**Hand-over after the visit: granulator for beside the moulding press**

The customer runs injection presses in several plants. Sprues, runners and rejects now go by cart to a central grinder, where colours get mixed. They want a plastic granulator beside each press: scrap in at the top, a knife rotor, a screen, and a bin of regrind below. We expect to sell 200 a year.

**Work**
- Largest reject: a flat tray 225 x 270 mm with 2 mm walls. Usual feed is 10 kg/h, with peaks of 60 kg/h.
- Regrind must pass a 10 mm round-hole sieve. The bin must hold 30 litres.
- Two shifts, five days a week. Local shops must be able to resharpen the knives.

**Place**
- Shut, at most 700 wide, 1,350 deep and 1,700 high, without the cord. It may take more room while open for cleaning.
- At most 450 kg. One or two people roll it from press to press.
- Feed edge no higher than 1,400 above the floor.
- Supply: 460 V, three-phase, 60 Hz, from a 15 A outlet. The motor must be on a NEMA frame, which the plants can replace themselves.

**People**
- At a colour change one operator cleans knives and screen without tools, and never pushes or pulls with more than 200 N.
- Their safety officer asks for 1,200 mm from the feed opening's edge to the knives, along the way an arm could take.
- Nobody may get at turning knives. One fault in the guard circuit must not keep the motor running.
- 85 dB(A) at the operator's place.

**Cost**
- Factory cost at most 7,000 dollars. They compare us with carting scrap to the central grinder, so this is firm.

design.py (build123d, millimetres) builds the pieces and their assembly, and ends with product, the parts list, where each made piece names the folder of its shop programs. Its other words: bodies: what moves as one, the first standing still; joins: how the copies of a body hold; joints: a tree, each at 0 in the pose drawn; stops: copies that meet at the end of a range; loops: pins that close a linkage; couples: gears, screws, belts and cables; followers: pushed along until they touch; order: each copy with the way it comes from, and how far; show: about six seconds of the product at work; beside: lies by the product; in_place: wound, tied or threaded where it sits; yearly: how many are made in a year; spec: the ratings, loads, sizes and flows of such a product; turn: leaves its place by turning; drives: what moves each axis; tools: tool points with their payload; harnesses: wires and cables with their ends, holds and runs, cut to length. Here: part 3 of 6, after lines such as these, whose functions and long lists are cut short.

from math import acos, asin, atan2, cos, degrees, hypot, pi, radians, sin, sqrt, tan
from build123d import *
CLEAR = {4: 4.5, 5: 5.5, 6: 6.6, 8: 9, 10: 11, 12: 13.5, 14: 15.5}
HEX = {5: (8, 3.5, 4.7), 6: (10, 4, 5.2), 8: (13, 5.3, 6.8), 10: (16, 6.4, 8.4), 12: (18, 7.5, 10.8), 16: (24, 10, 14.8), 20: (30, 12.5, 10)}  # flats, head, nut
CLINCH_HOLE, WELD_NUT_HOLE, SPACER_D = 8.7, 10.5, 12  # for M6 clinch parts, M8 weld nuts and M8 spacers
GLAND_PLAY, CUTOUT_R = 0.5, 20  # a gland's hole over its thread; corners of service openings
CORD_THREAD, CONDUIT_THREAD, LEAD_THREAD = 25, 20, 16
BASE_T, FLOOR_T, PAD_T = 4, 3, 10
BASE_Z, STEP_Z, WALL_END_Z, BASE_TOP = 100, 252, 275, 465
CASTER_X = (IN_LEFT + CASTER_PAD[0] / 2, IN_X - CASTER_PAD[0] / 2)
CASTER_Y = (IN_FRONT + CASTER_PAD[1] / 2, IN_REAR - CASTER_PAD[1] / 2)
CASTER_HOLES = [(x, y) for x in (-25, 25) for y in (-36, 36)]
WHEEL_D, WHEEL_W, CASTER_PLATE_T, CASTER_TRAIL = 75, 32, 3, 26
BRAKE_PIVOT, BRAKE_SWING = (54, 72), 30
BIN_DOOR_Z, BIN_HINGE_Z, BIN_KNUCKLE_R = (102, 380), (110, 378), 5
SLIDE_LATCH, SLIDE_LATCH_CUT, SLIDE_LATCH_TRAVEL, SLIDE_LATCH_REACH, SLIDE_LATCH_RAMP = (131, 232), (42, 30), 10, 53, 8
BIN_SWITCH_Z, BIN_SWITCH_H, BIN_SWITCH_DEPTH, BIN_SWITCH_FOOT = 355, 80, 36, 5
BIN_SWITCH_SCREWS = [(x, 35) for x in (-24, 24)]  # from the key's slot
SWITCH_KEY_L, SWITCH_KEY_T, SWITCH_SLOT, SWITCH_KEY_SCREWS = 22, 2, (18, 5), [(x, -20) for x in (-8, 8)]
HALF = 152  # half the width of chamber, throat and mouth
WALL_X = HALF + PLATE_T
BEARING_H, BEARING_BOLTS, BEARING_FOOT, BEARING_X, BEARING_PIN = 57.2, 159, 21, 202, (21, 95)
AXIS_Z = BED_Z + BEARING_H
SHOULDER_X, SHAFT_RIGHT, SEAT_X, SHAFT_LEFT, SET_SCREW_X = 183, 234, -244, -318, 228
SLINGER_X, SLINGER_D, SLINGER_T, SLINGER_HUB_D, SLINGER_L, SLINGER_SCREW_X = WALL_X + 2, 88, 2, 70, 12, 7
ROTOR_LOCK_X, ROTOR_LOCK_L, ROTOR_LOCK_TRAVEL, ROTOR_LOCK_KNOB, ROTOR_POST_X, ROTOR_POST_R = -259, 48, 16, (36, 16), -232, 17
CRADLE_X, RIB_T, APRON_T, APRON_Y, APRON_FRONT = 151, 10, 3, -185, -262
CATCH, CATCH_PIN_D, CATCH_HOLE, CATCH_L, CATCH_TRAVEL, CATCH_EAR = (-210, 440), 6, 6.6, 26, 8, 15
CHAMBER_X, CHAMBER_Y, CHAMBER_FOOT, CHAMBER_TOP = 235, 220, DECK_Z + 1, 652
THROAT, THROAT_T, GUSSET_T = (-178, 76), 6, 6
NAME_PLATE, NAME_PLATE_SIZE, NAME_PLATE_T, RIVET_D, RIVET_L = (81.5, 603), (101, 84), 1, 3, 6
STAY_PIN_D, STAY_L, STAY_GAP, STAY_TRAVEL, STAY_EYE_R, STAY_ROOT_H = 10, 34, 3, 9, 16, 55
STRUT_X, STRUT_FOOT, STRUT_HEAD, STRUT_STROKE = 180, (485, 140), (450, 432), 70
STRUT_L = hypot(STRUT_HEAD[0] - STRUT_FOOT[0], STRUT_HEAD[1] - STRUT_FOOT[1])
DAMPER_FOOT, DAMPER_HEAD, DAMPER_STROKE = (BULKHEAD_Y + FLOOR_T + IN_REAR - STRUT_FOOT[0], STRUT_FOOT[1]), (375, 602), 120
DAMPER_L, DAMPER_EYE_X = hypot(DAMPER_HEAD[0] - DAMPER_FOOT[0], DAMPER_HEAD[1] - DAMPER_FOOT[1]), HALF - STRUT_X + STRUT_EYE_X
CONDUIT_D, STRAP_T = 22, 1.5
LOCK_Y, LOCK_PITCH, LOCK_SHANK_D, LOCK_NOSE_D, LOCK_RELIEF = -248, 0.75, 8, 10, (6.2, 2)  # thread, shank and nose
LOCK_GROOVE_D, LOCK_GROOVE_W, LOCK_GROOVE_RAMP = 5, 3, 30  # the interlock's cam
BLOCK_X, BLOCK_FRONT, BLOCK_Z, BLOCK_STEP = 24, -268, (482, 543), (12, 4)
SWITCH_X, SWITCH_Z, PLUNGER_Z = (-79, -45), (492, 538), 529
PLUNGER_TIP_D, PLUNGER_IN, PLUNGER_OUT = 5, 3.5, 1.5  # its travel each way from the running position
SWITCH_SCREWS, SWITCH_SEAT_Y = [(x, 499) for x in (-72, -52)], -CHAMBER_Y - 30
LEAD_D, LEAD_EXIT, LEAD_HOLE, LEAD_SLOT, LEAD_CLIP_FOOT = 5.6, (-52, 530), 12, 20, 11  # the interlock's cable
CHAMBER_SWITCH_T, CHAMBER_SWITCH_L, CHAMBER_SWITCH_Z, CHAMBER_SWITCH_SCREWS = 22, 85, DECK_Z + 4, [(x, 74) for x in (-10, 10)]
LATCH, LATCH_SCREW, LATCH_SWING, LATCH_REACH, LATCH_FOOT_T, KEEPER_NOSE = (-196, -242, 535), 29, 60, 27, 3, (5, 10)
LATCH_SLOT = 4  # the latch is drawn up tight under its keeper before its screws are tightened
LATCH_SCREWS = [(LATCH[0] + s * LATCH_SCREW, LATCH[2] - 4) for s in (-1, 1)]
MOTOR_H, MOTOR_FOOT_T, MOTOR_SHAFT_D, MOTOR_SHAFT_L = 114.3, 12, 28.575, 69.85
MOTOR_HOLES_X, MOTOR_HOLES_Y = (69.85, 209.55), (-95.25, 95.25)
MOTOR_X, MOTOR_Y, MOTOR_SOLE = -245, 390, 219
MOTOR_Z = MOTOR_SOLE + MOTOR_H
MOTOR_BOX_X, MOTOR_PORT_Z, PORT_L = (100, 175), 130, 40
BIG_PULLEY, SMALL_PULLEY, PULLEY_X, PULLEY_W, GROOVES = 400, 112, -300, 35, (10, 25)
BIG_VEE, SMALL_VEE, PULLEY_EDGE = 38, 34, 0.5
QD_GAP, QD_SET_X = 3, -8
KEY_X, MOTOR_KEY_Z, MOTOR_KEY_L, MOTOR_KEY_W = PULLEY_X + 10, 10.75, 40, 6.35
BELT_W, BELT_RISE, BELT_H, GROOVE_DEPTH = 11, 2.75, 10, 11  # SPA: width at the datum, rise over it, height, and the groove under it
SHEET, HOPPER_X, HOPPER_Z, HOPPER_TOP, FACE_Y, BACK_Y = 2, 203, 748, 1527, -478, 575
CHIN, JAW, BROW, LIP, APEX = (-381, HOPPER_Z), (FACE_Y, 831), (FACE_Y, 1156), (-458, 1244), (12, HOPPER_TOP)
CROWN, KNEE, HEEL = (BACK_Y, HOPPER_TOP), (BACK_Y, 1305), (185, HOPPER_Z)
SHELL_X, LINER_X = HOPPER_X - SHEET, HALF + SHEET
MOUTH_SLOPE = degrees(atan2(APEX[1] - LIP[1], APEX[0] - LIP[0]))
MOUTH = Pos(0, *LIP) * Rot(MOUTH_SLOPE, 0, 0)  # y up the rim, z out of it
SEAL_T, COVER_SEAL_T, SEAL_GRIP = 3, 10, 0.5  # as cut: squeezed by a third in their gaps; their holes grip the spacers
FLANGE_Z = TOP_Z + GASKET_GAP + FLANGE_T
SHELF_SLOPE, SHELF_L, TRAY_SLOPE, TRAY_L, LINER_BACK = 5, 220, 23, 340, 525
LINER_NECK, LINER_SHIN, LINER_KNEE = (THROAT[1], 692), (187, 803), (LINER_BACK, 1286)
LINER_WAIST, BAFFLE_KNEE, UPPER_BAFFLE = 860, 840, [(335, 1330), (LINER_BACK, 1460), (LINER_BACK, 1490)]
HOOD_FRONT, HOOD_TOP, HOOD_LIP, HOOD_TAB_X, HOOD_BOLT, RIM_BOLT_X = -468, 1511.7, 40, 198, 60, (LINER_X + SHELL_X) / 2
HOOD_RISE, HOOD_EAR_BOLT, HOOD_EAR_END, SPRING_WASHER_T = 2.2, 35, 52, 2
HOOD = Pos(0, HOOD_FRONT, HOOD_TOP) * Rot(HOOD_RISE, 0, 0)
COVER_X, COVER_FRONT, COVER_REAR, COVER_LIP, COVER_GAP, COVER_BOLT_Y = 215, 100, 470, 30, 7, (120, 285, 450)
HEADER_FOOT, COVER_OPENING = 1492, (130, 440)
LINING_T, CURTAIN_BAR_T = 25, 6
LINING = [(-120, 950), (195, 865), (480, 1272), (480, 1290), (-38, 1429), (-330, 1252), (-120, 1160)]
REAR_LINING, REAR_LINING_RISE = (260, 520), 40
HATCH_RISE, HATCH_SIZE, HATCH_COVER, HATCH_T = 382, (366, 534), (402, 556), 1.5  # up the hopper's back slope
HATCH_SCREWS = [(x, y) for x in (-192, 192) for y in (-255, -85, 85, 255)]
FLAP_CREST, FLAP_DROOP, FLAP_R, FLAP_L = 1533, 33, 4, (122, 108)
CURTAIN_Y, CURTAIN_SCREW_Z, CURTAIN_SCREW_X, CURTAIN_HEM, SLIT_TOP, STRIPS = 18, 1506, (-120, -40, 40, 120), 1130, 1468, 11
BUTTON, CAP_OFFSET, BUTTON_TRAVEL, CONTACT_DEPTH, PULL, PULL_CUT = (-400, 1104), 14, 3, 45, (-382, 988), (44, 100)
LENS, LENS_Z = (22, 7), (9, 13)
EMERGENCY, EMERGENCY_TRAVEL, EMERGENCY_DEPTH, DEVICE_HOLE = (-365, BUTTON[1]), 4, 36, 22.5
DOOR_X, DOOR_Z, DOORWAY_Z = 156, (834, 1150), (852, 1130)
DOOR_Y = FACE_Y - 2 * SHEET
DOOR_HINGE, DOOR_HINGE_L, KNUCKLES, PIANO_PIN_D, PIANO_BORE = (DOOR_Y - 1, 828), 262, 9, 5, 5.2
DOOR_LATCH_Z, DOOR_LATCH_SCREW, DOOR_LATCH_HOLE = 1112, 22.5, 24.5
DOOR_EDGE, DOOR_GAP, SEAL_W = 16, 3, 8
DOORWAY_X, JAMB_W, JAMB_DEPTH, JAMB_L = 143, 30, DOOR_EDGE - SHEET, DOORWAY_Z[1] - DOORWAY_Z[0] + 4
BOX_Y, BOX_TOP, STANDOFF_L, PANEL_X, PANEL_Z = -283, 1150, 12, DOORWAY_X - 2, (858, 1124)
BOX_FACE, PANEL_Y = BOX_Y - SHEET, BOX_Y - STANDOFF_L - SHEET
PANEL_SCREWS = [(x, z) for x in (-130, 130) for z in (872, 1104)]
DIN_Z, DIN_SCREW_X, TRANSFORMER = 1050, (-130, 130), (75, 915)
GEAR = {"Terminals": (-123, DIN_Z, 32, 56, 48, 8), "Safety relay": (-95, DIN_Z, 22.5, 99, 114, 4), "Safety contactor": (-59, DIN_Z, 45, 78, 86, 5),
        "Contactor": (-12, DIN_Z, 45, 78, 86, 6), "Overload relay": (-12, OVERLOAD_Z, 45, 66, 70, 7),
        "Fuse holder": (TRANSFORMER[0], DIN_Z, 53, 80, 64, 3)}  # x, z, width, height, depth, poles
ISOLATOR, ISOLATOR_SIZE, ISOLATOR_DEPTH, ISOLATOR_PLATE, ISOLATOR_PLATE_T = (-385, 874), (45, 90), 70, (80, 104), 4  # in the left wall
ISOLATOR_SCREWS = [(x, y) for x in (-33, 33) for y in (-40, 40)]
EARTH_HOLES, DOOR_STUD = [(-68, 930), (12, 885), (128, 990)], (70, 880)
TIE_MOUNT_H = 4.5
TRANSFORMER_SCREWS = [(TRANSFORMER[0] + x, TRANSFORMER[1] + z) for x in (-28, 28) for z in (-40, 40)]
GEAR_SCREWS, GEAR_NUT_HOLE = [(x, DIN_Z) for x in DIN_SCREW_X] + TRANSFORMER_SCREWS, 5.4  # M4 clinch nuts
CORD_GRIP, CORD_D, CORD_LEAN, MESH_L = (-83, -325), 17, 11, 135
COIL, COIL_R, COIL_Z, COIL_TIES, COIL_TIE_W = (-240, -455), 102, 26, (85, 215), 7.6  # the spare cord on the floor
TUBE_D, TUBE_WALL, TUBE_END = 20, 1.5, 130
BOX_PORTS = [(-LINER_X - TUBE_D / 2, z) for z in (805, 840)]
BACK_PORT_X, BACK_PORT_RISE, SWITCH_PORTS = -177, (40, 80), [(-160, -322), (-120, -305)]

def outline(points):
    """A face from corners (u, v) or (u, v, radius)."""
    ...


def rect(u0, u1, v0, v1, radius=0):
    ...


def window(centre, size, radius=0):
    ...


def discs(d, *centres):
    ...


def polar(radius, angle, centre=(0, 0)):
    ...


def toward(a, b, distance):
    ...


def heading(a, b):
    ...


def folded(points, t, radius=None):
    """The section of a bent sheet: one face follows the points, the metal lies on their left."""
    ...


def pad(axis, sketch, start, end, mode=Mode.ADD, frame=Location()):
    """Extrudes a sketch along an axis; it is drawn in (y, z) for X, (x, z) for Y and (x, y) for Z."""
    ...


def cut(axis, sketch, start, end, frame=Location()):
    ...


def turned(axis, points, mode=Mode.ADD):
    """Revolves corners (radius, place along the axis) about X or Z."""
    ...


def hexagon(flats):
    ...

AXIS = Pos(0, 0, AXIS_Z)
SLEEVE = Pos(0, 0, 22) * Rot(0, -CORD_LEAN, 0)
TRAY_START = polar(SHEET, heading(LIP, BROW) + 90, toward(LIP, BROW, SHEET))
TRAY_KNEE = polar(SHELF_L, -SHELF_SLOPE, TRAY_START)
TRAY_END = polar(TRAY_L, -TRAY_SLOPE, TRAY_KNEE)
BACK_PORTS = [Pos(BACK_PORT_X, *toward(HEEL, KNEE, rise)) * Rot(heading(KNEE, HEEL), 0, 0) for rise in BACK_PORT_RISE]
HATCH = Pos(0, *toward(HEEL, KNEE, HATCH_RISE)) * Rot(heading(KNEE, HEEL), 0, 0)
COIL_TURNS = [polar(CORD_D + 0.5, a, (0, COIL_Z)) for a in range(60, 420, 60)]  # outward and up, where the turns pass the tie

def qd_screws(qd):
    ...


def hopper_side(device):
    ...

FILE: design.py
def make_hopper_right_side():
    with BuildPart() as p:
        hopper_side(BUTTON)
    return p.part


def make_hopper_left_side():
    with BuildPart() as p:
        hopper_side(EMERGENCY)
        cut("X", [window((0, 0), [size + 2 for size in ISOLATOR_SIZE], 2), *discs(GEAR_NUT_HOLE, *ISOLATOR_SCREWS)], 0, SHEET, Pos(0, *ISOLATOR))
    return p.part


def doorway(margin=0):
    return rect(-DOORWAY_X - margin, DOORWAY_X + margin, DOORWAY_Z[0] - margin, DOORWAY_Z[1] + margin, 2 + margin)


def make_hopper_front():
    with BuildPart() as p:
        pad("X", folded([LIP, BROW, JAW, CHIN, (THROAT[0] - SHEET, HOPPER_Z)], SHEET), -SHELL_X, SHELL_X)
        cut("Y", doorway(), FACE_Y, FACE_Y + SHEET)
        cut("Y", [rect(s * (DOOR_X - 2 * SHEET), s * (DOOR_X + DOOR_GAP), *DOORWAY_Z, 1) for s in (-1, 1)], FACE_Y, FACE_Y + SHEET)  # take the door's folded edges
        cut("Z", discs(CORD_THREAD + GLAND_PLAY, CORD_GRIP) + discs(LEAD_THREAD + GLAND_PLAY, *SWITCH_PORTS), HOPPER_Z, HOPPER_Z + SHEET)
    return p.part


def make_hopper_back():
    rear = LINER_NECK[0] + (HOPPER_Z + SHEET - LINER_NECK[1]) / tan(radians(heading(LINER_NECK, LINER_SHIN))) + 3
    with BuildPart() as p:
        pad("X", folded([(THROAT[0] - SHEET, HOPPER_Z), HEEL, KNEE, CROWN], SHEET), -SHELL_X, SHELL_X)
        cut("Z", rect(-LINER_X, LINER_X, THROAT[0] - SHEET, rear), HOPPER_Z, HOPPER_Z + SHEET)
        for port in BACK_PORTS:
            cut("Z", discs(CONDUIT_THREAD + GLAND_PLAY), -2 * SHEET, SHEET, port)
        cut("Z", [window((0, 0), HATCH_SIZE, 3), *discs(GEAR_NUT_HOLE, *HATCH_SCREWS)], -2 * SHEET, SHEET, HATCH)
    return p.part


def make_hatch_cover():  # opens the room between the walls, for the linings and the cables
    with BuildPart() as p:
        pad("Z", window((0, 0), HATCH_COVER, 6), 0, HATCH_T)
        cut("Z", discs(CLEAR[5], *HATCH_SCREWS), 0, HATCH_T)
    return p.part


def make_cable_tube():  # leads a cable from the control box to the hatch
    with BuildPart() as p:
        pad("Y", discs(TUBE_D), BOX_FACE, TUBE_END)
        cut("Y", discs(TUBE_D - 2 * TUBE_WALL), BOX_FACE, TUBE_END)
    return p.part


def make_hopper_rim():  # eye bolts in its weld nuts lift the hopper
    x = RIM_BOLT_X - LINER_X
    with BuildPart() as p:
        pad("X", folded([(BACK_Y - SHEET, HOPPER_TOP), APEX, toward(LIP, APEX, 1.5)], SHEET), 0, SHELL_X - LINER_X)
        cut("Z", discs(WELD_NUT_HOLE, *[(x, y) for y in (HOOD_EAR_BOLT, *COVER_BOLT_Y)]), HOPPER_TOP - SHEET, HOPPER_TOP)
        cut("Z", discs(WELD_NUT_HOLE, (x, HOOD_BOLT)), -2 * SHEET, SHEET, MOUTH)
    return p.part


def make_liner_side():  # its front edge is a web behind the control box's wall
    front, rear = THROAT[0] - SHEET, THROAT[1] + SHEET
    with BuildPart() as p:
        pad("X", outline([(front, FLANGE_Z), (rear, FLANGE_Z), *[(y + SHEET, z - 0.6) for y, z in (LINER_NECK, LINER_SHIN, LINER_KNEE)], (LINER_BACK + SHEET, HOPPER_TOP),
                          (*APEX, 4), toward(LIP, APEX, 3), (LIP[0] + 2.5, LIP[1] - 6), (BOX_Y, TRAY_KNEE[1] - 6, 5), (BOX_Y, LINER_WAIST), (front, LINER_WAIST, 5)]), 0, SHEET)
    return p.part


def make_rear_liner():
    with BuildPart() as p:
        pad("X", folded([(LINER_BACK, HOPPER_TOP - SHEET), LINER_KNEE, LINER_SHIN, LINER_NECK, (THROAT[1], FLANGE_Z)], SHEET), -HALF, HALF)
    return p.part


def make_feed_tray():
    """A shelf, then a slide. Its end leaves the throat's width to the rear liner, and the way over it from the feed edge to the knives is about 990"""
    with BuildPart() as p:
        pad("X", folded([TRAY_END, TRAY_KNEE, TRAY_START], SHEET), -HALF, HALF)
    return p.part


def make_lower_baffle():  # overhangs the throat, and props the tray's end
    top = polar(SHEET, -90 - TRAY_SLOPE, toward(TRAY_END, TRAY_KNEE, 8))
    knee = THROAT[0], BAFFLE_KNEE
    with BuildPart() as p:
        pad("X", folded([(THROAT[0], FLANGE_Z), knee, polar(SHEET, heading(knee, top) - 90, top)], SHEET), -HALF, HALF)
    return p.part


def make_upper_baffle():  # turns back chips that fly up the rear slope
    with BuildPart() as p:
        pad("X", folded(UPPER_BAFFLE, SHEET), -HALF, HALF)
    return p.part


def make_header():  # carries the curtain
    with BuildPart() as p:
        pad("X", folded([(COVER_OPENING[0], HOPPER_TOP), (CURTAIN_Y, HOPPER_TOP), (CURTAIN_Y, HEADER_FOOT)], SHEET), -HALF, HALF)
        cut("Y", curtain_holes(), CURTAIN_Y, CURTAIN_Y + SHEET)
    return p.part


def make_hopper_roof():  # closes the top behind the cover, and seats its seal
    with BuildPart() as p:
        pad("Z", rect(-LINER_X, LINER_X, COVER_OPENING[1], BACK_Y - SHEET), HOPPER_TOP - SHEET, HOPPER_TOP)
        cut("Z", [rect(s * HALF, s * LINER_X, COVER_OPENING[1], LINER_BACK + SHEET) for s in (-1, 1)], HOPPER_TOP - SHEET, HOPPER_TOP)
    return p.part


def curtain_holes(d=CLEAR[6]):
    return discs(d, *[(x, CURTAIN_SCREW_Z) for x in CURTAIN_SCREW_X])


def make_curtain():
    x, span = HALF - 1, (CURTAIN_Y - SHEET, CURTAIN_Y)
    slits = [2 * x * k / STRIPS - x for k in range(1, STRIPS)]
    with BuildPart() as p:
        pad("Y", rect(-x, x, CURTAIN_HEM, CURTAIN_SCREW_Z + 11), *span)
        cut("Y", [rect(slit - 1, slit + 1, CURTAIN_HEM, SLIT_TOP) for slit in slits] + curtain_holes(), *span)
    return p.part


def flap(layer):
    """Folds forward over the curtain's bar; layer 1 lies on layer 0."""
    y, crest = CURTAIN_Y - (2 - layer) * SHEET, FLAP_CREST - (1 - layer) * SHEET * tan(radians(45 + FLAP_DROOP / 2))
    section = folded([(y, CURTAIN_SCREW_Z - 12), (y, crest), polar(FLAP_L[layer], 180 + FLAP_DROOP, (y, crest))], SHEET, FLAP_R + layer * SHEET)
    with BuildPart() as p:
        pad("X", section, 1 - HALF, HALF - 1)
        cut("Y", curtain_holes(), y - SHEET, y)
    return p.part


def make_flap():
    return flap(0)


def make_top_flap():
    return flap(1)


def make_curtain_bar():  # nuts lock its bolts against it, so that none can drop on the rotor
    y = CURTAIN_Y - 3 * SHEET
    with BuildPart() as p:
        pad("Y", window((0, CURTAIN_SCREW_Z), (2 * HALF - 8, 16), 2), y - CURTAIN_BAR_T, y)
        cut("Y", curtain_holes(6), y - CURTAIN_BAR_T, y)
    return p.part


def make_lining():  # sound foam between the walls, clear of the seams
    with BuildPart() as p:
        pad("X", outline(LINING), 0, LINING_T)
    return p.part


def make_rear_lining():
    with BuildPart() as p:
        pad("Z", window((0, 0), REAR_LINING), 0, LINING_T)
    return p.part


def make_hood():  # roof and lip
    with BuildPart() as p:
        pad("X", folded([(CURTAIN_Y + 6 - HOOD_FRONT, 0), (0, 0), (0, -HOOD_LIP)], SHEET), -HALF, HALF, frame=HOOD)
    return p.part


def hood_cheek():
    """The right cheek; its tab lies on the rim, and ends in an ear that is folded over the apex."""
    (_, y, z), bend, fall = (MOUTH.inverse() * HOOD).position, 2 * SHEET, tan(radians(MOUTH_SLOPE - HOOD_RISE))
    first, last = y - (z - bend - SHEET) * fall, y + (z - bend - SHEET) / fall
    pad("X", outline([(first, bend + SHEET), (last, bend + SHEET), (y, z, bend)]), HALF, LINER_X, frame=MOUTH)
    pad("Y", folded([(HALF, bend + SHEET), (HALF, 0), (HOOD_TAB_X, 0)], SHEET), first, last, frame=MOUTH)
    pad("X", folded([toward(LIP, APEX, last), APEX, (HOOD_EAR_END, HOPPER_TOP)], SHEET, bend), LINER_X + bend, HOOD_TAB_X)
    cut("Z", discs(CLEAR[8], (RIM_BOLT_X, HOOD_BOLT)), 0, SHEET, MOUTH)
    cut("Z", discs(CLEAR[8], (RIM_BOLT_X, HOOD_EAR_BOLT)), HOPPER_TOP, HOPPER_TOP + SHEET)


def make_hood_right_cheek():
    with BuildPart() as p:
        hood_cheek()
    return p.part


def make_hood_left_cheek():
    with BuildPart() as p:
        hood_cheek()
        mirror(about=Plane.YZ, mode=Mode.REPLACE)
    return p.part


def cover_holes(d=CLEAR[8]):
    return discs(d, *[(s * RIM_BOLT_X, y) for s in (-1, 1) for y in COVER_BOLT_Y])


def make_cover_seal():
    span = [HOPPER_TOP + (COVER_GAP + s * COVER_SEAL_T) / 2 for s in (-1, 1)]
    with BuildPart() as p:
        pad("Z", rect(-SHELL_X, SHELL_X, COVER_FRONT + 2, COVER_REAR - 2, 3), *span)
        cut("Z", [rect(-HALF, HALF, *COVER_OPENING, 3), *cover_holes(SPACER_D - SEAL_GRIP)], *span)
    return p.part


def make_top_cover():
    x, z = COVER_X, HOPPER_TOP + COVER_GAP + SHEET
    with BuildPart() as p:
        pad("Y", folded([(x, z - COVER_LIP), (x, z), (-x, z), (-x, z - COVER_LIP)], SHEET), COVER_FRONT, COVER_REAR)
        cut("Z", cover_holes(), HOPPER_TOP, z)
    return p.part


# ---------------------------------------------------------------- control box

def make_box_wall():  # seam welded all round, and to both liner sides
    with BuildPart() as p:
        pad("X", folded([(BOX_Y, HOPPER_Z + SHEET), (BOX_Y, BOX_TOP), (FACE_Y + SHEET, BOX_TOP)], SHEET), -SHELL_X, SHELL_X)
        cut("Y", discs(CLINCH_HOLE, *PANEL_SCREWS) + discs(TUBE_D + 0.2, *BOX_PORTS), BOX_Y - SHEET, BOX_Y)
    return p.part


def make_control_door():
    with BuildPart() as p:
        pad("Z", folded([(-DOOR_X, DOOR_Y + DOOR_EDGE), (-DOOR_X, DOOR_Y), (DOOR_X, DOOR_Y), (DOOR_X, DOOR_Y + DOOR_EDGE)], SHEET), DOORWAY_Z[0] + 4, DOORWAY_Z[1] - 4)
        pad("Y", [rect(-DOOR_X, DOOR_X, DOOR_Z[0], DOORWAY_Z[0] + 2, 1), rect(-DOOR_X, DOOR_X, DOORWAY_Z[1] - 2, DOOR_Z[1], 1)], DOOR_Y, DOOR_Y + SHEET)
        pad("Y", rect(5 - DOOR_X, DOOR_X - 5, *DOOR_Z), DOOR_Y, DOOR_Y + SHEET)
        cut("Y", discs(DOOR_LATCH_HOLE, (0, DOOR_LATCH_Z)) + discs(CLEAR[5], *[(s * DOOR_LATCH_SCREW, DOOR_LATCH_Z) for s in (-1, 1)]), DOOR_Y, DOOR_Y + SHEET)
    return p.part


def make_door_seal():  # one closed frame round the doorway
    with BuildPart() as p:
        pad("Y", doorway(SEAL_W), FACE_Y - SEAL_T, FACE_Y)
        cut("Y", doorway(), FACE_Y - SEAL_T, FACE_Y)
    return p.part


def make_door_jamb():  # backs the seal, and shuts the slot for the door's folded edge off from the box
    x = JAMB_W / 2
    with BuildPart() as p:
        pad("Z", folded([(x, 0), (x, JAMB_DEPTH), (-x, JAMB_DEPTH), (-x, 0)], SHEET), -JAMB_L / 2, JAMB_L / 2)
    return p.part


def make_jamb_cap():
    x = JAMB_W / 2
    with BuildPart() as p:
        pad("Z", outline([(x, 0), (x, JAMB_DEPTH, 2 * SHEET), (-x, JAMB_DEPTH, 2 * SHEET), (-x, 0)]), -SHEET / 2, SHEET / 2)
    return p.part


def make_mounting_plate():
    with BuildPart() as p:
        pad("Y", rect(-PANEL_X, PANEL_X, *PANEL_Z, 4), PANEL_Y, PANEL_Y + SHEET)
        cut("Y", discs(CLEAR[6], *PANEL_SCREWS) + discs(GEAR_NUT_HOLE, *GEAR_SCREWS) + discs(6, *EARTH_HOLES), PANEL_Y, PANEL_Y + SHEET)
    return p.part


# ---------------------------------------------------------------- standard parts

def shank(d, length):
    return [(0, -length), (d / 2 - 0.6, -length), (d / 2, 0.6 - length), (d / 2, 0)]


def hex_body(flats, height):
    corner = flats / sqrt(3)
    drop = 0.8 * (corner - flats / 2)
    pad("Z", hexagon(flats), 0, height)
    turned("Z", [(0, 0), (corner + 1, 0), (corner + 1, height - drop - 0.8), (flats / 2 - 0.1, height), (0, height)], Mode.INTERSECT)


def make_bolt(d, length):
    with BuildPart() as p:
        hex_body(*HEX[d][:2])
        turned("Z", [*shank(d, length), (0, 0)])
    return p.part


def make_nut(d, flats=None, height=None):
    with BuildPart() as p:
        hex_body(flats or HEX[d][0], height or HEX[d][2])
        cut("Z", discs(d), 0, d)
    return p.part


def make_stop_nut():  # M4, with a nylon ring
    with BuildPart() as p:
        hex_body(7, 3.2)
        turned("Z", [(0, 3.2), (3.3, 3.2), (2.8, 5), (0, 5)])
        cut("Z", discs(4), 0, 5)
    return p.part


def make_drive_rivet():
    with BuildPart() as p:
        turned("Z", [*shank(RIVET_D + 0.05, RIVET_L), (2.6, 0), (2.6, 1.8, 1.7), (0, 1.8)])
    return p.part


def make_cap_screw(d, length):
    head, key = {4: (7, 3), 5: (8.5, 4), 6: (10, 5), 14: (21, 12)}[d]
    with BuildPart() as p:
        turned("Z", [*shank(d, length), (head / 2, 0), (head / 2, 0.9 * d), (head / 2 - 0.1 * d, d), (0, d)])
        cut("Z", hexagon(key), 0.45 * d, d)
    return p.part


def make_button_screw(length):  # M8
    with BuildPart() as p:
        turned("Z", [*shank(8, length), (7, 0), (7, 0.7), (5.6, 3.2, 5), (2.9, 4.4), (0, 4.4)])
        cut("Z", hexagon(5), 1.8, 4.4)
    return p.part


def make_pan_screw(d, length):
    head, height = {4: (8, 3.1), 5: (9.5, 3.7)}[d]
    with BuildPart() as p:
        turned("Z", [*shank(d, length), (head / 2, 0), (head / 2, height, 0.6 * height), (0, height)])
        for size in ((d, 1), (1, d)):
            cut("Z", window((0, 0), size), 0.45 * height, height)
    return p.part


def make_set_screw(d, length):
    with BuildPart() as p:
        turned("Z", [*shank(d, length), (0, 0)])
        cut("Z", hexagon(d / 2), -0.39 * length, 0)
    return p.part


def make_ring(bore, outside, height):
    """Washers, bushes and standoffs."""
    with BuildPart() as p:
        pad("Z", discs(outside), 0, height)
        cut("Z", discs(bore), 0, height)
    return p.part


def make_clip(bore, outside, height, gap):
    with BuildPart() as p:
        pad("Z", discs(outside), 0, height)
        cut("Z", discs(bore), 0, height)
        cut("Z", rect(0, outside, -gap / 2, gap / 2), 0, height)
    return p.part


def make_weld_nut():  # DIN 929 M8
    with BuildPart() as p:
        hex_body(14, 5.6)
        pad("Z", discs(WELD_NUT_HOLE - 0.1), -0.9, 0)
        cut("Z", discs(8), -1, 6)
    return p.part


def make_clinch_nut():  # M4
    with BuildPart() as p:
        turned("Z", [(2, -0.9), (GEAR_NUT_HOLE / 2, -0.9), (GEAR_NUT_HOLE / 2, 0), (3.95, 0), (3.95, 2), (2, 2)])
    return p.part


def make_stud(d, length):
    with BuildPart() as p:
        turned("Z", [(0, 0), (d / 2, 0), (d / 2, length - 0.6), (d / 2 - 0.6, length), (0, length)])
    return p.part


def make_dowel(d, length):
    with BuildPart() as p:
        pad("Z", discs(d), 0, length)
        chamfer(p.edges().filter_by(GeomType.CIRCLE), d / 10)
    return p.part


def make_key(length, width, height):
    with BuildPart() as p:
        pad("Z", window((0, 0), (length, width), width / 2), 0, height)
    return p.part


# ---------------------------------------------------------------- bought units

def caster_plate():
    pad("Z", window((0, 0), (70, 92), 8), BASE_Z - CASTER_PLATE_T, BASE_Z)
    cut("Z", discs(CLEAR[8], *CASTER_HOLES), 0, BASE_Z)

def caster_legs(top, trail):
    axle, gap = (trail, WHEEL_D / 2), WHEEL_W / 2 + 0.5
    for s in (-1, 1):
        pad("X", outline([(-24, top), (trail - 12, axle[1] - 12, 8), (trail + 12, axle[1] - 12, 8), (24, top)]), s * gap, s * (gap + 3))
        pad("X", Pos(*axle) * hexagon(14), s * (gap + 3), s * (gap + 9))
    pad("X", discs(10, axle), -gap, gap)


def make_fixed_caster():
    with BuildPart() as p:
        caster_plate()
        caster_legs(BASE_Z - CASTER_PLATE_T, 0)
    return p.part


def make_swivel_plate():
    with BuildPart() as p:
        caster_plate()
        turned("Z", [(0, 81), (10, 81), (10, 83.9), (6, 83.9), (6, 88), (27, 88), (27, BASE_Z - CASTER_PLATE_T), (0, BASE_Z - CASTER_PLATE_T)])
    return p.part


def make_swivel_fork():
    gap = WHEEL_W / 2 + 0.5
    with BuildPart() as p:
        pad("Z", window((0, 0), (WHEEL_W + 7, 48)), 84, 88)
        caster_legs(84, CASTER_TRAIL)
        for s in (-1, 1):
            pad("X", rect(15, BRAKE_PIVOT[0] + 6, BRAKE_PIVOT[1] - 6, BRAKE_PIVOT[1] + 6, 4), s * gap, s * (gap + 3))
        pad("X", discs(5, BRAKE_PIVOT), -gap, gap)
        cut("Z", discs(12.1), 84, 88)
    return p.part


def make_caster_brake():  # about its pivot: the pedal, and the shoe under it that presses on the tread
    with BuildPart() as p:
        pad("X", outline([(-4.5, 4.5, 4), (-4.5, -4.5, 4), (6, -4.5), (14, -12.5), (17, -11), (12, 1.5), (45, 1.5), (45, 4.5)]), -WHEEL_W / 2, WHEEL_W / 2)
        cut("X", discs(5.1), -WHEEL_W, WHEEL_W)
    return p.part


def make_wheel():
    with BuildPart() as p:
        turned("X", [(5.05, -WHEEL_W / 2), (WHEEL_D / 2, -WHEEL_W / 2, 5), (WHEEL_D / 2, WHEEL_W / 2, 5), (5.05, WHEEL_W / 2)])
    return p.part


def piano_leaf(section, length, d, fixed, bore):
    """One leaf along z; the fixed one has both end knuckles, and one without a bore carries the pin."""
    step = length / KNUCKLES
    with BuildPart() as p:
        pad("Z", section, 0, length)
        pad("Z", discs(d), 0, length)
        for k in range(1 if fixed else 0, KNUCKLES, 2):
            cut("Z", discs(d + 0.6), k * step - 0.2, (k + 1) * step + 0.2)
        if bore:
            cut("Z", discs(bore), 0, length)
        else:
            pad("Z", discs(PIANO_PIN_D), 0, length)
    return p.part


def make_bin_hinge_leaf(fixed):
    section = rect(0, -22 if fixed else 22, BIN_KNUCKLE_R - SHEET, BIN_KNUCKLE_R)
    return piano_leaf(section, BIN_HINGE_Z[1] - BIN_HINGE_Z[0], 2 * BIN_KNUCKLE_R - 0.1, fixed, 0 if fixed else PIANO_BORE)


def make_door_hinge_leaf(fixed):
    section = outline([(2, 0), (4, 0), (5, 4), (5, 15), (3.2, 15), (3.2, 4.5)]) if fixed else rect(-1, 1, 0, 33)
    return piano_leaf(section, DOOR_HINGE_L, 9, fixed, PIANO_PIN_D if fixed else PIANO_BORE)


def make_slide_latch():  # z out of the door's face
    w, h = SLIDE_LATCH_CUT
    with BuildPart() as p:
        pad("Z", window((0, 0), (w + 4, h + 4), 1), 0, 1.5)
        pad("Z", window((0, 0), (w, h)), -16, 0)
        pad("X", [outline([(s * h / 2, -BASE_T), (s * (h / 2 + 0.6), -BASE_T), (s * h / 2, -10)]) for s in (-1, 1)], -8, 8)
        cut("Z", window((0, 0), (w - 4, h - 4)), -14, 1.5)
        cut("X", rect(-9.1, 9.1, -10.1, -BASE_T + 0.1), 0, w)
    return p.part


def make_slide_latch_bolt():
    x, y = SLIDE_LATCH_CUT[0] / 2 - 2, SLIDE_LATCH_CUT[1] / 2 - 2.1
    tip = SLIDE_LATCH_REACH
    with BuildPart() as p:
        pad("Z", rect(SLIDE_LATCH_TRAVEL - x, x, -y, y), -13.9, 0.5)
        pad("Y", outline([(x, -BASE_T), (tip, -BASE_T), (tip, -BASE_T - 1), (tip - SLIDE_LATCH_RAMP, -10), (x, -10)]), -9, 9)
        cut("Z", rect(SLIDE_LATCH_TRAVEL - x + 3, x - 3, 2 - y, y - 2, 2), -11, 0.5)
    return p.part


def make_pillow_block():  # UCP 210, about its axis
    foot = BEARING_FOOT - BEARING_H
    with BuildPart() as p:
        pad("Z", window((0, 0), (60, 206), 5), -BEARING_H, foot)
        pad("X", outline([(-62, foot), (62, foot), (54, 56, 52), (-54, 56, 52)]), -19, 19)
        pad("Z", discs(8), 50, 61)  # grease nipple
        cut("X", discs(62.1), -30, 30)
        cut("X", discs(70.1), -8.05, 8.05)
        cut("Z", [window((0, s * BEARING_BOLTS / 2), (20, 23), 10) for s in (-1, 1)], -BEARING_H, foot)
        cut("Z", discs(6, BEARING_PIN, (-BEARING_PIN[0], -BEARING_PIN[1])), -BEARING_H, foot)
    return p.part


def make_bearing_ring():
    with BuildPart() as p:
        turned("X", [(25, -17), (27, -19), (31, -19), (31, -8), (35, -8), (35, 8), (31, 8), (31, 32.6), (25, 32.6)])
        cut("Z", discs(10, (SET_SCREW_X - BEARING_X, 0)), 0, 35)
    return p.part


def make_motor():  # NEMA 184T, from the shaft's shoulder
    foot = MOTOR_FOOT_T - MOTOR_H
    with BuildPart() as p:
        turned("X", [(0, 14), (45, 14), (50, 24), (98, 34, 12), (98, 250), (111, 250), (111, 340, 25), (0, 340)])
        pad("X", [Rot(0, 0, a) * rect(95, 111, -1.5, 1.5) for a in range(0, 181, 12)], 50, 245)
        for s in (-1, 1):
            pad("X", outline([(s * 50, -MOTOR_H), (s * 112, -MOTOR_H), (s * 112, foot), (s * 68, foot), (s * 68, -60), (s * 50, -60)]), 50, 230)
        pad("Z", rect(*MOTOR_BOX_X, -42, 42, 8), 80, 146)  # terminal box
        pad("X", outline([(-16, 95), (16, 95), (16, 142, 16), (-16, 142, 16)]), 62, 72)  # lifting eye
        cut("X", discs(18, (0, 126)), 62, 72)
        cut("X", discs(20, (0, MOTOR_PORT_Z)), MOTOR_BOX_X[1] - PORT_L, MOTOR_BOX_X[1])
        cut("X", [window((0, z), (2 * sqrt(80 ** 2 - z ** 2), 6), 2) for z in range(-66, 67, 12)], 337, 340)  # fan grille
        cut("X", discs(35.1), 14, 60)
        cut("X", discs(45.1), 39.95, 50.05)
        cut("Z", discs(CLEAR[10], *[(x, y) for x in MOTOR_HOLES_X for y in MOTOR_HOLES_Y]), -MOTOR_H, foot)
    return p.part


def make_motor_shaft():
    r = MOTOR_SHAFT_D / 2
    with BuildPart() as p:
        turned("X", [(0, -MOTOR_SHAFT_L), (r - 1, -MOTOR_SHAFT_L), (r, 1 - MOTOR_SHAFT_L), (r, 0), (17.5, 0), (17.5, 40), (22.5, 40), (22.5, 50), (17.5, 50), (17.5, 59), (0, 59)])
        cut("Z", window((KEY_X - MOTOR_X, 0), (MOTOR_KEY_L, MOTOR_KEY_W), MOTOR_KEY_W / 2), MOTOR_KEY_Z, r)
    return p.part


def make_qd_bush(qd, bore, key_w, key_top):  # from the pulley's face
    back, end = -QD_GAP - qd["flange_t"], qd["length"] - QD_GAP - qd["flange_t"]
    with BuildPart() as p:
        turned("X", [(bore / 2, back), (qd["flange"] / 2, back), (qd["flange"] / 2, -QD_GAP), (qd["taper"] / 2, -QD_GAP),
                     (qd["taper"] / 2 - (end + QD_GAP) / 32, end), (bore / 2, end)])
        cut("X", rect(-key_w / 2, key_w / 2, 0, key_top), back, end)
        cut("X", [rect(0, qd["flange"], -1, 1), *discs(CLEAR[qd["screw"]], *qd_screws(qd))], back, end)
        cut("Y", discs(6, (QD_SET_X, 0)), -qd["flange"], 0)
    return p.part


def make_belt():  # SPA, about the rotor's axis
    centres = hypot(MOTOR_Y, MOTOR_Z - AXIS_Z)
    line, wrap = degrees(atan2(MOTOR_Z - AXIS_Z, MOTOR_Y)), degrees(acos((BIG_PULLEY - SMALL_PULLEY) / 2 / centres))

    def loop(rise, x):
        big = [Vector(x, *polar(BIG_PULLEY / 2 + rise, line + a)) for a in (wrap, 180, -wrap)]
        small = [Vector(x, *polar(SMALL_PULLEY / 2 + rise, line + a, (MOTOR_Y, MOTOR_Z - AXIS_Z))) for a in (-wrap, 0, wrap)]
        return Wire([Edge.make_three_point_arc(*big), Edge.make_line(big[2], small[0]), Edge.make_three_point_arc(*small), Edge.make_line(small[2], big[0])])

    section = [(rise, BELT_W / 2 + rise * tan(radians(vee / 2))) for rise, vee in ((BELT_RISE, SMALL_VEE), (0, 0), (BELT_RISE - BELT_H, BIG_VEE))]
    corners = [Vector(s * x, *polar(BIG_PULLEY / 2 + rise, line + wrap)) for s in (-1, 1) for rise, x in section[::s]]
    with BuildPart() as p:
        sweep(Face(Wire.make_polygon(corners)), loop(0, 0))
    return p.part


def strut_eye(z):
    pad("X", discs(20, (0, z)), -5, 5)
    cut("X", discs(10.1, (0, z)), -15, 15)


def make_strut_tube():  # z from the lower eye to the upper
    with BuildPart() as p:
        turned("Z", [(0, 6), (4.5, 6), (4.5, 24), (14, 24, 3), (14, 215, 3), (5.05, 215), (5.05, 195), (12.05, 195), (12.05, 185 - STRUT_STROKE), (0, 185 - STRUT_STROKE)])
        strut_eye(0)
    return p.part


def make_strut_rod():
    with BuildPart() as p:
        turned("Z", [(0, 182), (12, 182), (12, 192), (5, 192), (5, STRUT_L - 20), (4.5, STRUT_L - 20), (4.5, STRUT_L - 6), (0, STRUT_L - 6)])
        strut_eye(STRUT_L)
    return p.part


def make_damper_tube():  # z from the lower eye to the upper
    with BuildPart() as p:
        turned("Z", [(0, 6), (4.5, 6), (4.5, 24), (11, 24, 3), (11, 325, 3), (4.05, 325), (4.05, 310), (9.05, 310), (9.05, 300 - DAMPER_STROKE), (0, 300 - DAMPER_STROKE)])
        strut_eye(0)
    return p.part


def make_damper_rod():
    with BuildPart() as p:
        turned("Z", [(0, 290), (9, 290), (9, 300), (4, 300), (4, DAMPER_L - 6), (0, DAMPER_L - 6)])
        strut_eye(DAMPER_L)
    return p.part


def make_plunger_body(thread, length, pin_d, collar, flats=None):
    """An index plunger's threaded sleeve, from its nose; collar is the room in which the pin's collar moves."""
    with BuildPart() as p:
        pad("Z", discs(thread), 0, length)
        if flats:
            pad("Z", hexagon(flats), RIB_T, RIB_T + 6)
        cut("Z", discs(pin_d + 0.1), 0, length)
        cut("Z", discs(pin_d + 2.1), *collar)
    return p.part


def make_catch_pin():  # sprung out; its knob draws it back
    r = CATCH_PIN_D / 2
    with BuildPart() as p:
        turned("Z", [(0, -CATCH_TRAVEL), (r - 1, -CATCH_TRAVEL), (r, 1 - CATCH_TRAVEL), (r, 8), (r + 1, 8), (r + 1, 11), (r, 11), (r, CATCH_L), (7, CATCH_L),
                     (7, CATCH_L + 8), (10.5, CATCH_L + 11), (10.5, CATCH_L + 17, 4), (0, CATCH_L + 17)])
    return p.part


def make_hopper_catch_pin():  # rides on the cheek, and springs out over its horn at full tilt; its knob draws it back
    r, knob = STAY_PIN_D / 2, STAY_L + STAY_TRAVEL
    with BuildPart() as p:
        turned("Z", [(0, -STAY_GAP), (r - 1, -STAY_GAP), (r, 1 - STAY_GAP), (r, 20), (r + 1, 20), (r + 1, 23), (r, 23), (r, knob), (9, knob),
                     (9, knob + 10), (14, knob + 14), (14, knob + 22, 5), (0, knob + 22)])
    return p.part


def make_rotor_lock_pin():  # drawn back and parked; a quarter turn of its steel knob lets it in
    end, (d, height) = ROTOR_LOCK_L + ROTOR_LOCK_TRAVEL, ROTOR_LOCK_KNOB
    with BuildPart() as p:
        turned("Z", [(0, 0), (4, 0), (5, 1), (5, 22), (6, 22), (6, 25), (5, 25), (5, end), (d / 2, end, 0.5), (d / 2, end + height, 2), (0, end + height)])
    return p.part


def make_shoulder_screw():  # M8, shoulder 10 x 12
    with BuildPart() as p:
        turned("Z", [*shank(8, 12), (4.99, 0), (4.99, 12), (0, 12)])
        pad("Z", hexagon(HEX[10][0]), 12, 12 + HEX[10][1])
    return p.part


def make_hook_latch_base():  # about the lever's pivot
    wall = -CHAMBER_Y - LATCH[1]
    with BuildPart() as p:
        pad("Y", rect(-36, 36, -14, 6, 3), wall - LATCH_FOOT_T, wall)
        for s in (-1, 1):
            pad("X", outline([(-7, -7, 6), (wall - LATCH_FOOT_T, -14), (wall - LATCH_FOOT_T, 6), (-7, 7, 6)]), s * 19.2, s * 22.5)
        pad("X", discs(6), -25, 25)
        cut("Y", [window((x - LATCH[0], z - LATCH[2]), (CLEAR[5], CLEAR[5] + LATCH_SLOT), CLEAR[5] / 2) for x, z in LATCH_SCREWS], 0, wall)
    return p.part


def make_hook_latch_lever():
    with BuildPart() as p:
        pad("X", discs(11), -19, 19)
        pad("Y", rect(-19, 19, -35, 0, 4), -3, 5)
        pad("Y", rect(0, 14, 0, 48, 3), -3, 2)
        cut("Y", rect(-12, 12, -LATCH_REACH, -10, 2), -5, 5)
        cut("X", discs(6.1), -19, 19)
    return p.part


def make_interlock():
    with BuildPart() as p:
        pad("Y", rect(*SWITCH_X, *SWITCH_Z, 3), BLOCK_FRONT, -CHAMBER_Y)
        pad("X", window((LOCK_Y + 6, PLUNGER_Z - 10), (30, 34), 3), SWITCH_X[1], -BLOCK_X - 2)
        cut("X", discs(7.1, (LOCK_Y, PLUNGER_Z)), -44, 0)
        cut("X", discs(10.1, (LOCK_Y, PLUNGER_Z)), -43.5 - PLUNGER_IN, -40.5 + PLUNGER_OUT)
        cut("Y", discs(CLEAR[4], *SWITCH_SCREWS), BLOCK_FRONT, -CHAMBER_Y)
        cut("Y", discs(8, *SWITCH_SCREWS), BLOCK_FRONT, SWITCH_SEAT_Y)
    return p.part


def make_interlock_plunger():
    """In the lock screw's groove all contacts are closed. Pushed in, it forces the NC pair open; with the screw gone it springs out, and the NO pair opens."""
    r, tip = PLUNGER_TIP_D / 2, -LOCK_GROOVE_D / 2
    with BuildPart() as p:
        turned("X", [(0, -43.5), (5, -43.5), (5, -40.5), (3.5, -40.5), (3.5, -12), (r, -11), (r, tip, r - 0.1), (0, tip)])
    return p.part


def make_bin_switch():  # about the key's slot, z out of the bulkhead
    with BuildPart() as p:
        pad("Z", rect(-17, 17, 16, BIN_SWITCH_H, 3), 0, BIN_SWITCH_DEPTH)
        pad("Z", rect(-14, 14, -14, 20, 3), 0, BIN_SWITCH_DEPTH - 6)
        pad("Z", window((0, BIN_SWITCH_SCREWS[0][1]), (60, 14), 6), 0, BIN_SWITCH_FOOT)
        cut("Z", [*discs(CLEAR[5], *BIN_SWITCH_SCREWS), window((0, 0), SWITCH_SLOT)], 0, SWITCH_KEY_L)
        cut("Y", discs(20, (0, BIN_SWITCH_DEPTH / 2)), BIN_SWITCH_H - PORT_L, BIN_SWITCH_H)
    return p.part


def make_chamber_switch():  # from its lower end, z out of the chamber's side
    with BuildPart() as p:
        pad("Z", rect(-15, 15, 0, CHAMBER_SWITCH_L, 3), 0, CHAMBER_SWITCH_T)
        cut("Z", discs(CLEAR[4], *CHAMBER_SWITCH_SCREWS), 0, CHAMBER_SWITCH_T)
        cut("Y", window((0, CHAMBER_SWITCH_T / 2), SWITCH_SLOT), 0, SWITCH_KEY_L)
    return p.part


def make_switch_key():  # drawn out of its switch, it forces the contacts open
    t = SWITCH_KEY_T
    with BuildPart() as p:
        pad("X", folded([(-16, 0), (t / 2, 0), (t / 2, SWITCH_KEY_L)], t, 0.5), -6, 6)
        pad("Z", rect(-14, 14, -26, -14, 3), 0, t)
        cut("Z", [window(screw, (CLEAR[4], CLEAR[4] + 3), CLEAR[4] / 2) for screw in SWITCH_KEY_SCREWS], 0, t)
        cut("Y", window((0, SWITCH_KEY_L - 6), (6, 5)), -t, t)
    return p.part


def make_pull():  # z out of the wall's face
    w, h = PULL_CUT
    with BuildPart() as p:
        pad("Z", window((0, 0), (w + 10, h + 10), 5), 0, 2)
        pad("Z", window((0, 0), PULL_CUT, 3), -20, 0)
        pad("Y", [outline([(s * w / 2, -SHEET), (s * (w / 2 + 0.6), -SHEET), (s * w / 2, -8)]) for s in (-1, 1)], -20, 20)
        cut("Z", window((0, 0), (w - 3, h - 3), 3), -18.5, 2)
    return p.part


def lens(mode):
    """The lens, or its seat; its foot lies under the bezel."""
    pad("Z", window((0, 0), LENS, 1), *LENS_Z, mode)
    pad("Z", window((0, 0), (LENS[0] + 4, LENS[1])), LENS_Z[0], LENS_Z[0] + 1.5, mode)


def make_button_body():  # 22 device, z out of the wall's face
    with BuildPart() as p:
        pad("Z", window((0, 0), (30, 54), 10), 0, 12)
        pad("Z", discs(22), -16, 0)
        cut("Z", [window((0, s * CAP_OFFSET), (20.2, 18.2), 5) for s in (-1, 1)], 3, 12)
        cut("Z", [window((0, s * CAP_OFFSET), (22.2, 20.2), 5) for s in (-1, 1)], 3, 5 + BUTTON_TRAVEL)
        lens(Mode.SUBTRACT)
    return p.part


def make_button_lens():  # the white field between the buttons; no lamp is fitted behind it
    with BuildPart() as p:
        lens(Mode.ADD)
    return p.part


def make_button_cap(height):
    with BuildPart() as p:
        pad("Z", window((0, 0), (22, 20), 5), 3 + BUTTON_TRAVEL, 5 + BUTTON_TRAVEL)
        pad("Z", window((0, 0), (20, 18), 5), 5 + BUTTON_TRAVEL, height)
    return p.part


def make_contact_block():
    with BuildPart() as p:
        pad("Z", discs(30), -12, 0)
        pad("Z", window((0, 0), (30, 42), 2), -CONTACT_DEPTH, -12)
        cut("Z", discs(22), -15, 0)
    return p.part


def make_emergency_stop():  # 22 device with its contacts inside, z out of the wall's face
    with BuildPart() as p:
        turned("Z", [(0, -EMERGENCY_DEPTH), (10.5, -EMERGENCY_DEPTH, 1), (10.5, -16), (11, -16), (11, 0), (30, 0), (30, 1.5), (15, 1.5, 1), (15, 16, 1),
                     (8.1, 16), (8.1, 12), (10.1, 12), (10.1, 10 - EMERGENCY_TRAVEL), (0, 10 - EMERGENCY_TRAVEL)])
    return p.part


def make_mushroom():  # latches when struck, pulled out to reset
    under = 16 + EMERGENCY_TRAVEL
    with BuildPart() as p:
        turned("Z", [(0, 10), (10, 10), (10, 12), (8, 12), (8, under), (20, under, 1), (20, under + 11, 8), (0, under + 11)])
    return p.part


def make_door_latch():  # z out of the door's face
    with BuildPart() as p:
        turned("Z", [(5.05, -5.9), (12, -5.9), (12, 7), (10.5, 9), (6.05, 9), (6.05, 2), (5.05, 2)])
        pad("Z", window((0, 0), (58, 24), 8), -5.9, -SHEET)
        cut("Z", discs(10.1) + discs(5, (-DOOR_LATCH_SCREW, 0), (DOOR_LATCH_SCREW, 0)), -6, 0)
    return p.part


def make_door_latch_cam():
    with BuildPart() as p:
        turned("Z", [(0, -6), (5, -6), (5, 2.05), (6, 2.05), (6, 7), (0, 7)])
        pad("Z", rect(-9, 9, -9, 30, 5), -9, -6)
        cut("Y", [outline([(s * 3, -6), (s * 9, -6), (s * 9, -8)]) for s in (-1, 1)], 12, 30)  # ramps draw the door onto its seals
        cut("Z", hexagon(6), 2, 7)
    return p.part


def make_din_rail():  # 35 x 7.5; z out of the mounting plate
    with BuildPart() as p:
        pad("X", folded([(-17.5, 6.5), (-13.5, 6.5), (-13.5, 0), (13.5, 0), (13.5, 6.5), (17.5, 6.5)], 1, 0.5), -140, 140)
        cut("Z", discs(CLEAR[4], *[(x, 0) for x in DIN_SCREW_X]), 0, 1)
    return p.part


def make_switchgear(name):
    """A stepped case with a row of terminal screws above and below; all but the overload relay snap on the rail."""
    _, z, width, height, depth, poles = GEAR[name]
    pole_x = [(k + 0.5) * width / poles - width / 2 for k in range(poles)]
    armature = [window((0, 0), (22, 10), 1)]
    fronts = {"Terminals": [window((0, 0), (12, 4))], "Safety relay": discs(3, (0, -8), (0, 0), (0, 8)), "Safety contactor": armature, "Contactor": armature,  # label, lamps
              "Overload relay": discs(12, (-10, 0)) + discs(7, (10, -7), (10, 7)), "Fuse holder": [window((x, 0), (13, 36), 1) for x in pole_x]}  # dial, test and reset, drawers
    with BuildPart() as p:
        pad("Z", window((0, 0), (width, height)), 3, 0.7 * depth)
        pad("Z", window((0, 0), (width, height - 32)), 0.7 * depth, depth)
        cut("Z", discs(5 if width / poles > 5 else 3, *[(x, s * (height / 2 - 8)) for x in pole_x for s in (-1, 1)]), 0.7 * depth - 4, depth)
        cut("Z", fronts[name], depth - 2, depth)
        if z == DIN_Z:
            cut("X", outline([(-18, 3), (-17, 6.5), (-17.5, 6.5), (-17.5, 7.5), (17.5, 7.5), (17.5, 6.5), (17, 6.5), (18, 3)]), -width, width)
    return p.part


def make_isolator():  # on its front plate, z out of the wall's face
    with BuildPart() as p:
        pad("Z", window((0, 0), ISOLATOR_PLATE, 5), 0, ISOLATOR_PLATE_T)
        pad("Z", window((0, 0), ISOLATOR_SIZE), -ISOLATOR_DEPTH, 0)
        cut("Z", discs(CLEAR[4], *ISOLATOR_SCREWS) + discs(8.1), 0, ISOLATOR_PLATE_T)
        cut("Z", discs(12.1), ISOLATOR_PLATE_T - 5, ISOLATOR_PLATE_T - 2)
    return p.part


def make_isolator_knob():  # z out of the isolator's front; the hole takes a padlock
    with BuildPart() as p:
        turned("Z", [(0, -4.95), (6, -4.95), (6, -2), (4, -2), (4, 0), (17, 0), (17, 4, 1), (0, 4)])
        pad("Z", window((0, 0), (9, 32), 3), 4, 20)
        cut("X", discs(6, (-8, 12)), -5, 5)
    return p.part


def make_transformer():
    with BuildPart() as p:
        pad("Z", window((0, 0), (76, 96), 3), 0, 2)
        pad("Z", window((0, 0), (76, 40)), 2, 66)
        pad("Z", window((0, 0), (44, 68), 8), 12, 56)
        pad("Z", window((0, 0), (60, 50), 2), 66, 80)
        cut("Z", discs(CLEAR[4], *[(x - TRANSFORMER[0], z - TRANSFORMER[1]) for x, z in TRANSFORMER_SCREWS]), 0, 2)
    return p.part


def gland_body(thread, flats, bore):
    pad("Z", hexagon(flats), 0, 4)
    turned("Z", [(0, -8), (thread / 2, -8), (thread / 2, 6), (flats / 2, 6), (flats / 2, 25, 4), (0, 25)])
    cut("Z", discs(bore), -8, 25)


def make_switch_gland():
    with BuildPart() as p:
        gland_body(LEAD_THREAD, 19, 6)
    return p.part


def make_conduit_gland():
    with BuildPart() as p:
        gland_body(CONDUIT_THREAD, 30, 15)
        cut("Z", discs(CONDUIT_D), 8, 25)
    return p.part


def make_tie_mount():
    with BuildPart() as p:
        pad("Z", window((0, 0), (19, 19), 2), 0, 1.5)
        pad("Z", window((0, 0), (6, 10)), 1.5, TIE_MOUNT_H)
        cut("X", rect(-2.5, 2.5, 1.5, TIE_MOUNT_H - 1.3), -3, 3)
    return p.part


def make_coil_tie():
    outer, inner = [Face(outline(COIL_TURNS).outer_wire().offset_2d(CORD_D / 2 + t)) for t in (2, 0)]
    with BuildPart() as p:
        pad("Y", outer, -COIL_TIE_W / 2, COIL_TIE_W / 2)
        cut("Y", inner, -COIL_TIE_W / 2, COIL_TIE_W / 2)
        pad("Y", rect(26.2, 33, 21, 31, 1), -6, 6)
        pad("Y", folded([(30, 26), (58, 8)], 2), -COIL_TIE_W / 2, COIL_TIE_W / 2)
    return p.part


def make_tube_bush():  # pushed into a cable tube's end, it grips the cable
    r = TUBE_D / 2 - TUBE_WALL + 0.2
    with BuildPart() as p:
        turned("Z", [(3.5, -10), (r - 1, -10), (r, -8), (r, 0), (TUBE_D / 2, 0), (TUBE_D / 2, 3, 1), (3.5, 3, 2)])
    return p.part


def make_cable_sleeve():  # lines the hole through flange, gasket and top plate
    r, end = CLEAR[10] / 2 + 0.3, CHAMBER_TOP - FLANGE_Z
    with BuildPart() as p:
        turned("Z", [(LEAD_D / 2, 2), (8, 2, 1), (8, 0), (r, 0), (r, end + 1), (r - 1, end), (LEAD_D / 2, end + 10)])
    return p.part


def make_strap(width, height, foot, screw):
    """A one-hole strap over what runs along x."""
    r = width / 2
    with BuildPart() as p:
        pad("X", folded([(-r, STRAP_T), (-r, height), (r, height), (r, STRAP_T)], STRAP_T, r), -screw - 2, screw + 2)
        pad("Z", rect(-screw - 2, screw + 2, r, foot + screw + 2), 0, STRAP_T)
        cut("Z", discs(CLEAR[screw], (0, foot)), 0, STRAP_T)
    return p.part


def make_cord_grip():
    """An M25 gland with a woven wire sleeve."""
    with BuildPart() as p:
        gland_body(CORD_THREAD, 32, CORD_D + 2)
        pad("Z", discs(CORD_D + 3), 0, MESH_L, frame=SLEEVE)
        cut("Z", discs(CORD_D + 1), -2, MESH_L, SLEEVE)
        for turn in range(4):
            meshes = [outline([(0, z - 8), (6.2, z), (0, z + 8), (-6.2, z)]) for z in range(12 + turn % 2 * 9, MESH_L - 8, 18)]
            cut("X", meshes, -CORD_D, CORD_D, SLEEVE * Rot(0, 0, 45 * turn))
    return p.part


# ---------------------------------------------------------------- assembly

if __name__ == "__main__":
    HERE = Location()
    SIDES = (-1, 1)
    WALLS = [Pos(-WALL_X, 0, 0), Pos(HALF, 0, 0)]
    CASTERS = [Pos(x, y, 0) for y in CASTER_Y for x in CASTER_X]
    BEARINGS = [AXIS * Pos(s * BEARING_X, 0, 0) * Rot(0, 0, 90 - 90 * s) for s in SIDES]
    SLINGERS = [AXIS * Rot(0, 0, 90 - 90 * s) * Pos(SLINGER_X, 0, 0) for s in SIDES]
    JAMBS = [Pos(s * (DOORWAY_X + SHEET + JAMB_W / 2), FACE_Y + SHEET, sum(DOORWAY_Z) / 2) for s in SIDES]
    BIG_HUB, SMALL_HUB = AXIS * Pos(PULLEY_X, 0, 0), Pos(PULLEY_X, MOTOR_Y, MOTOR_Z)
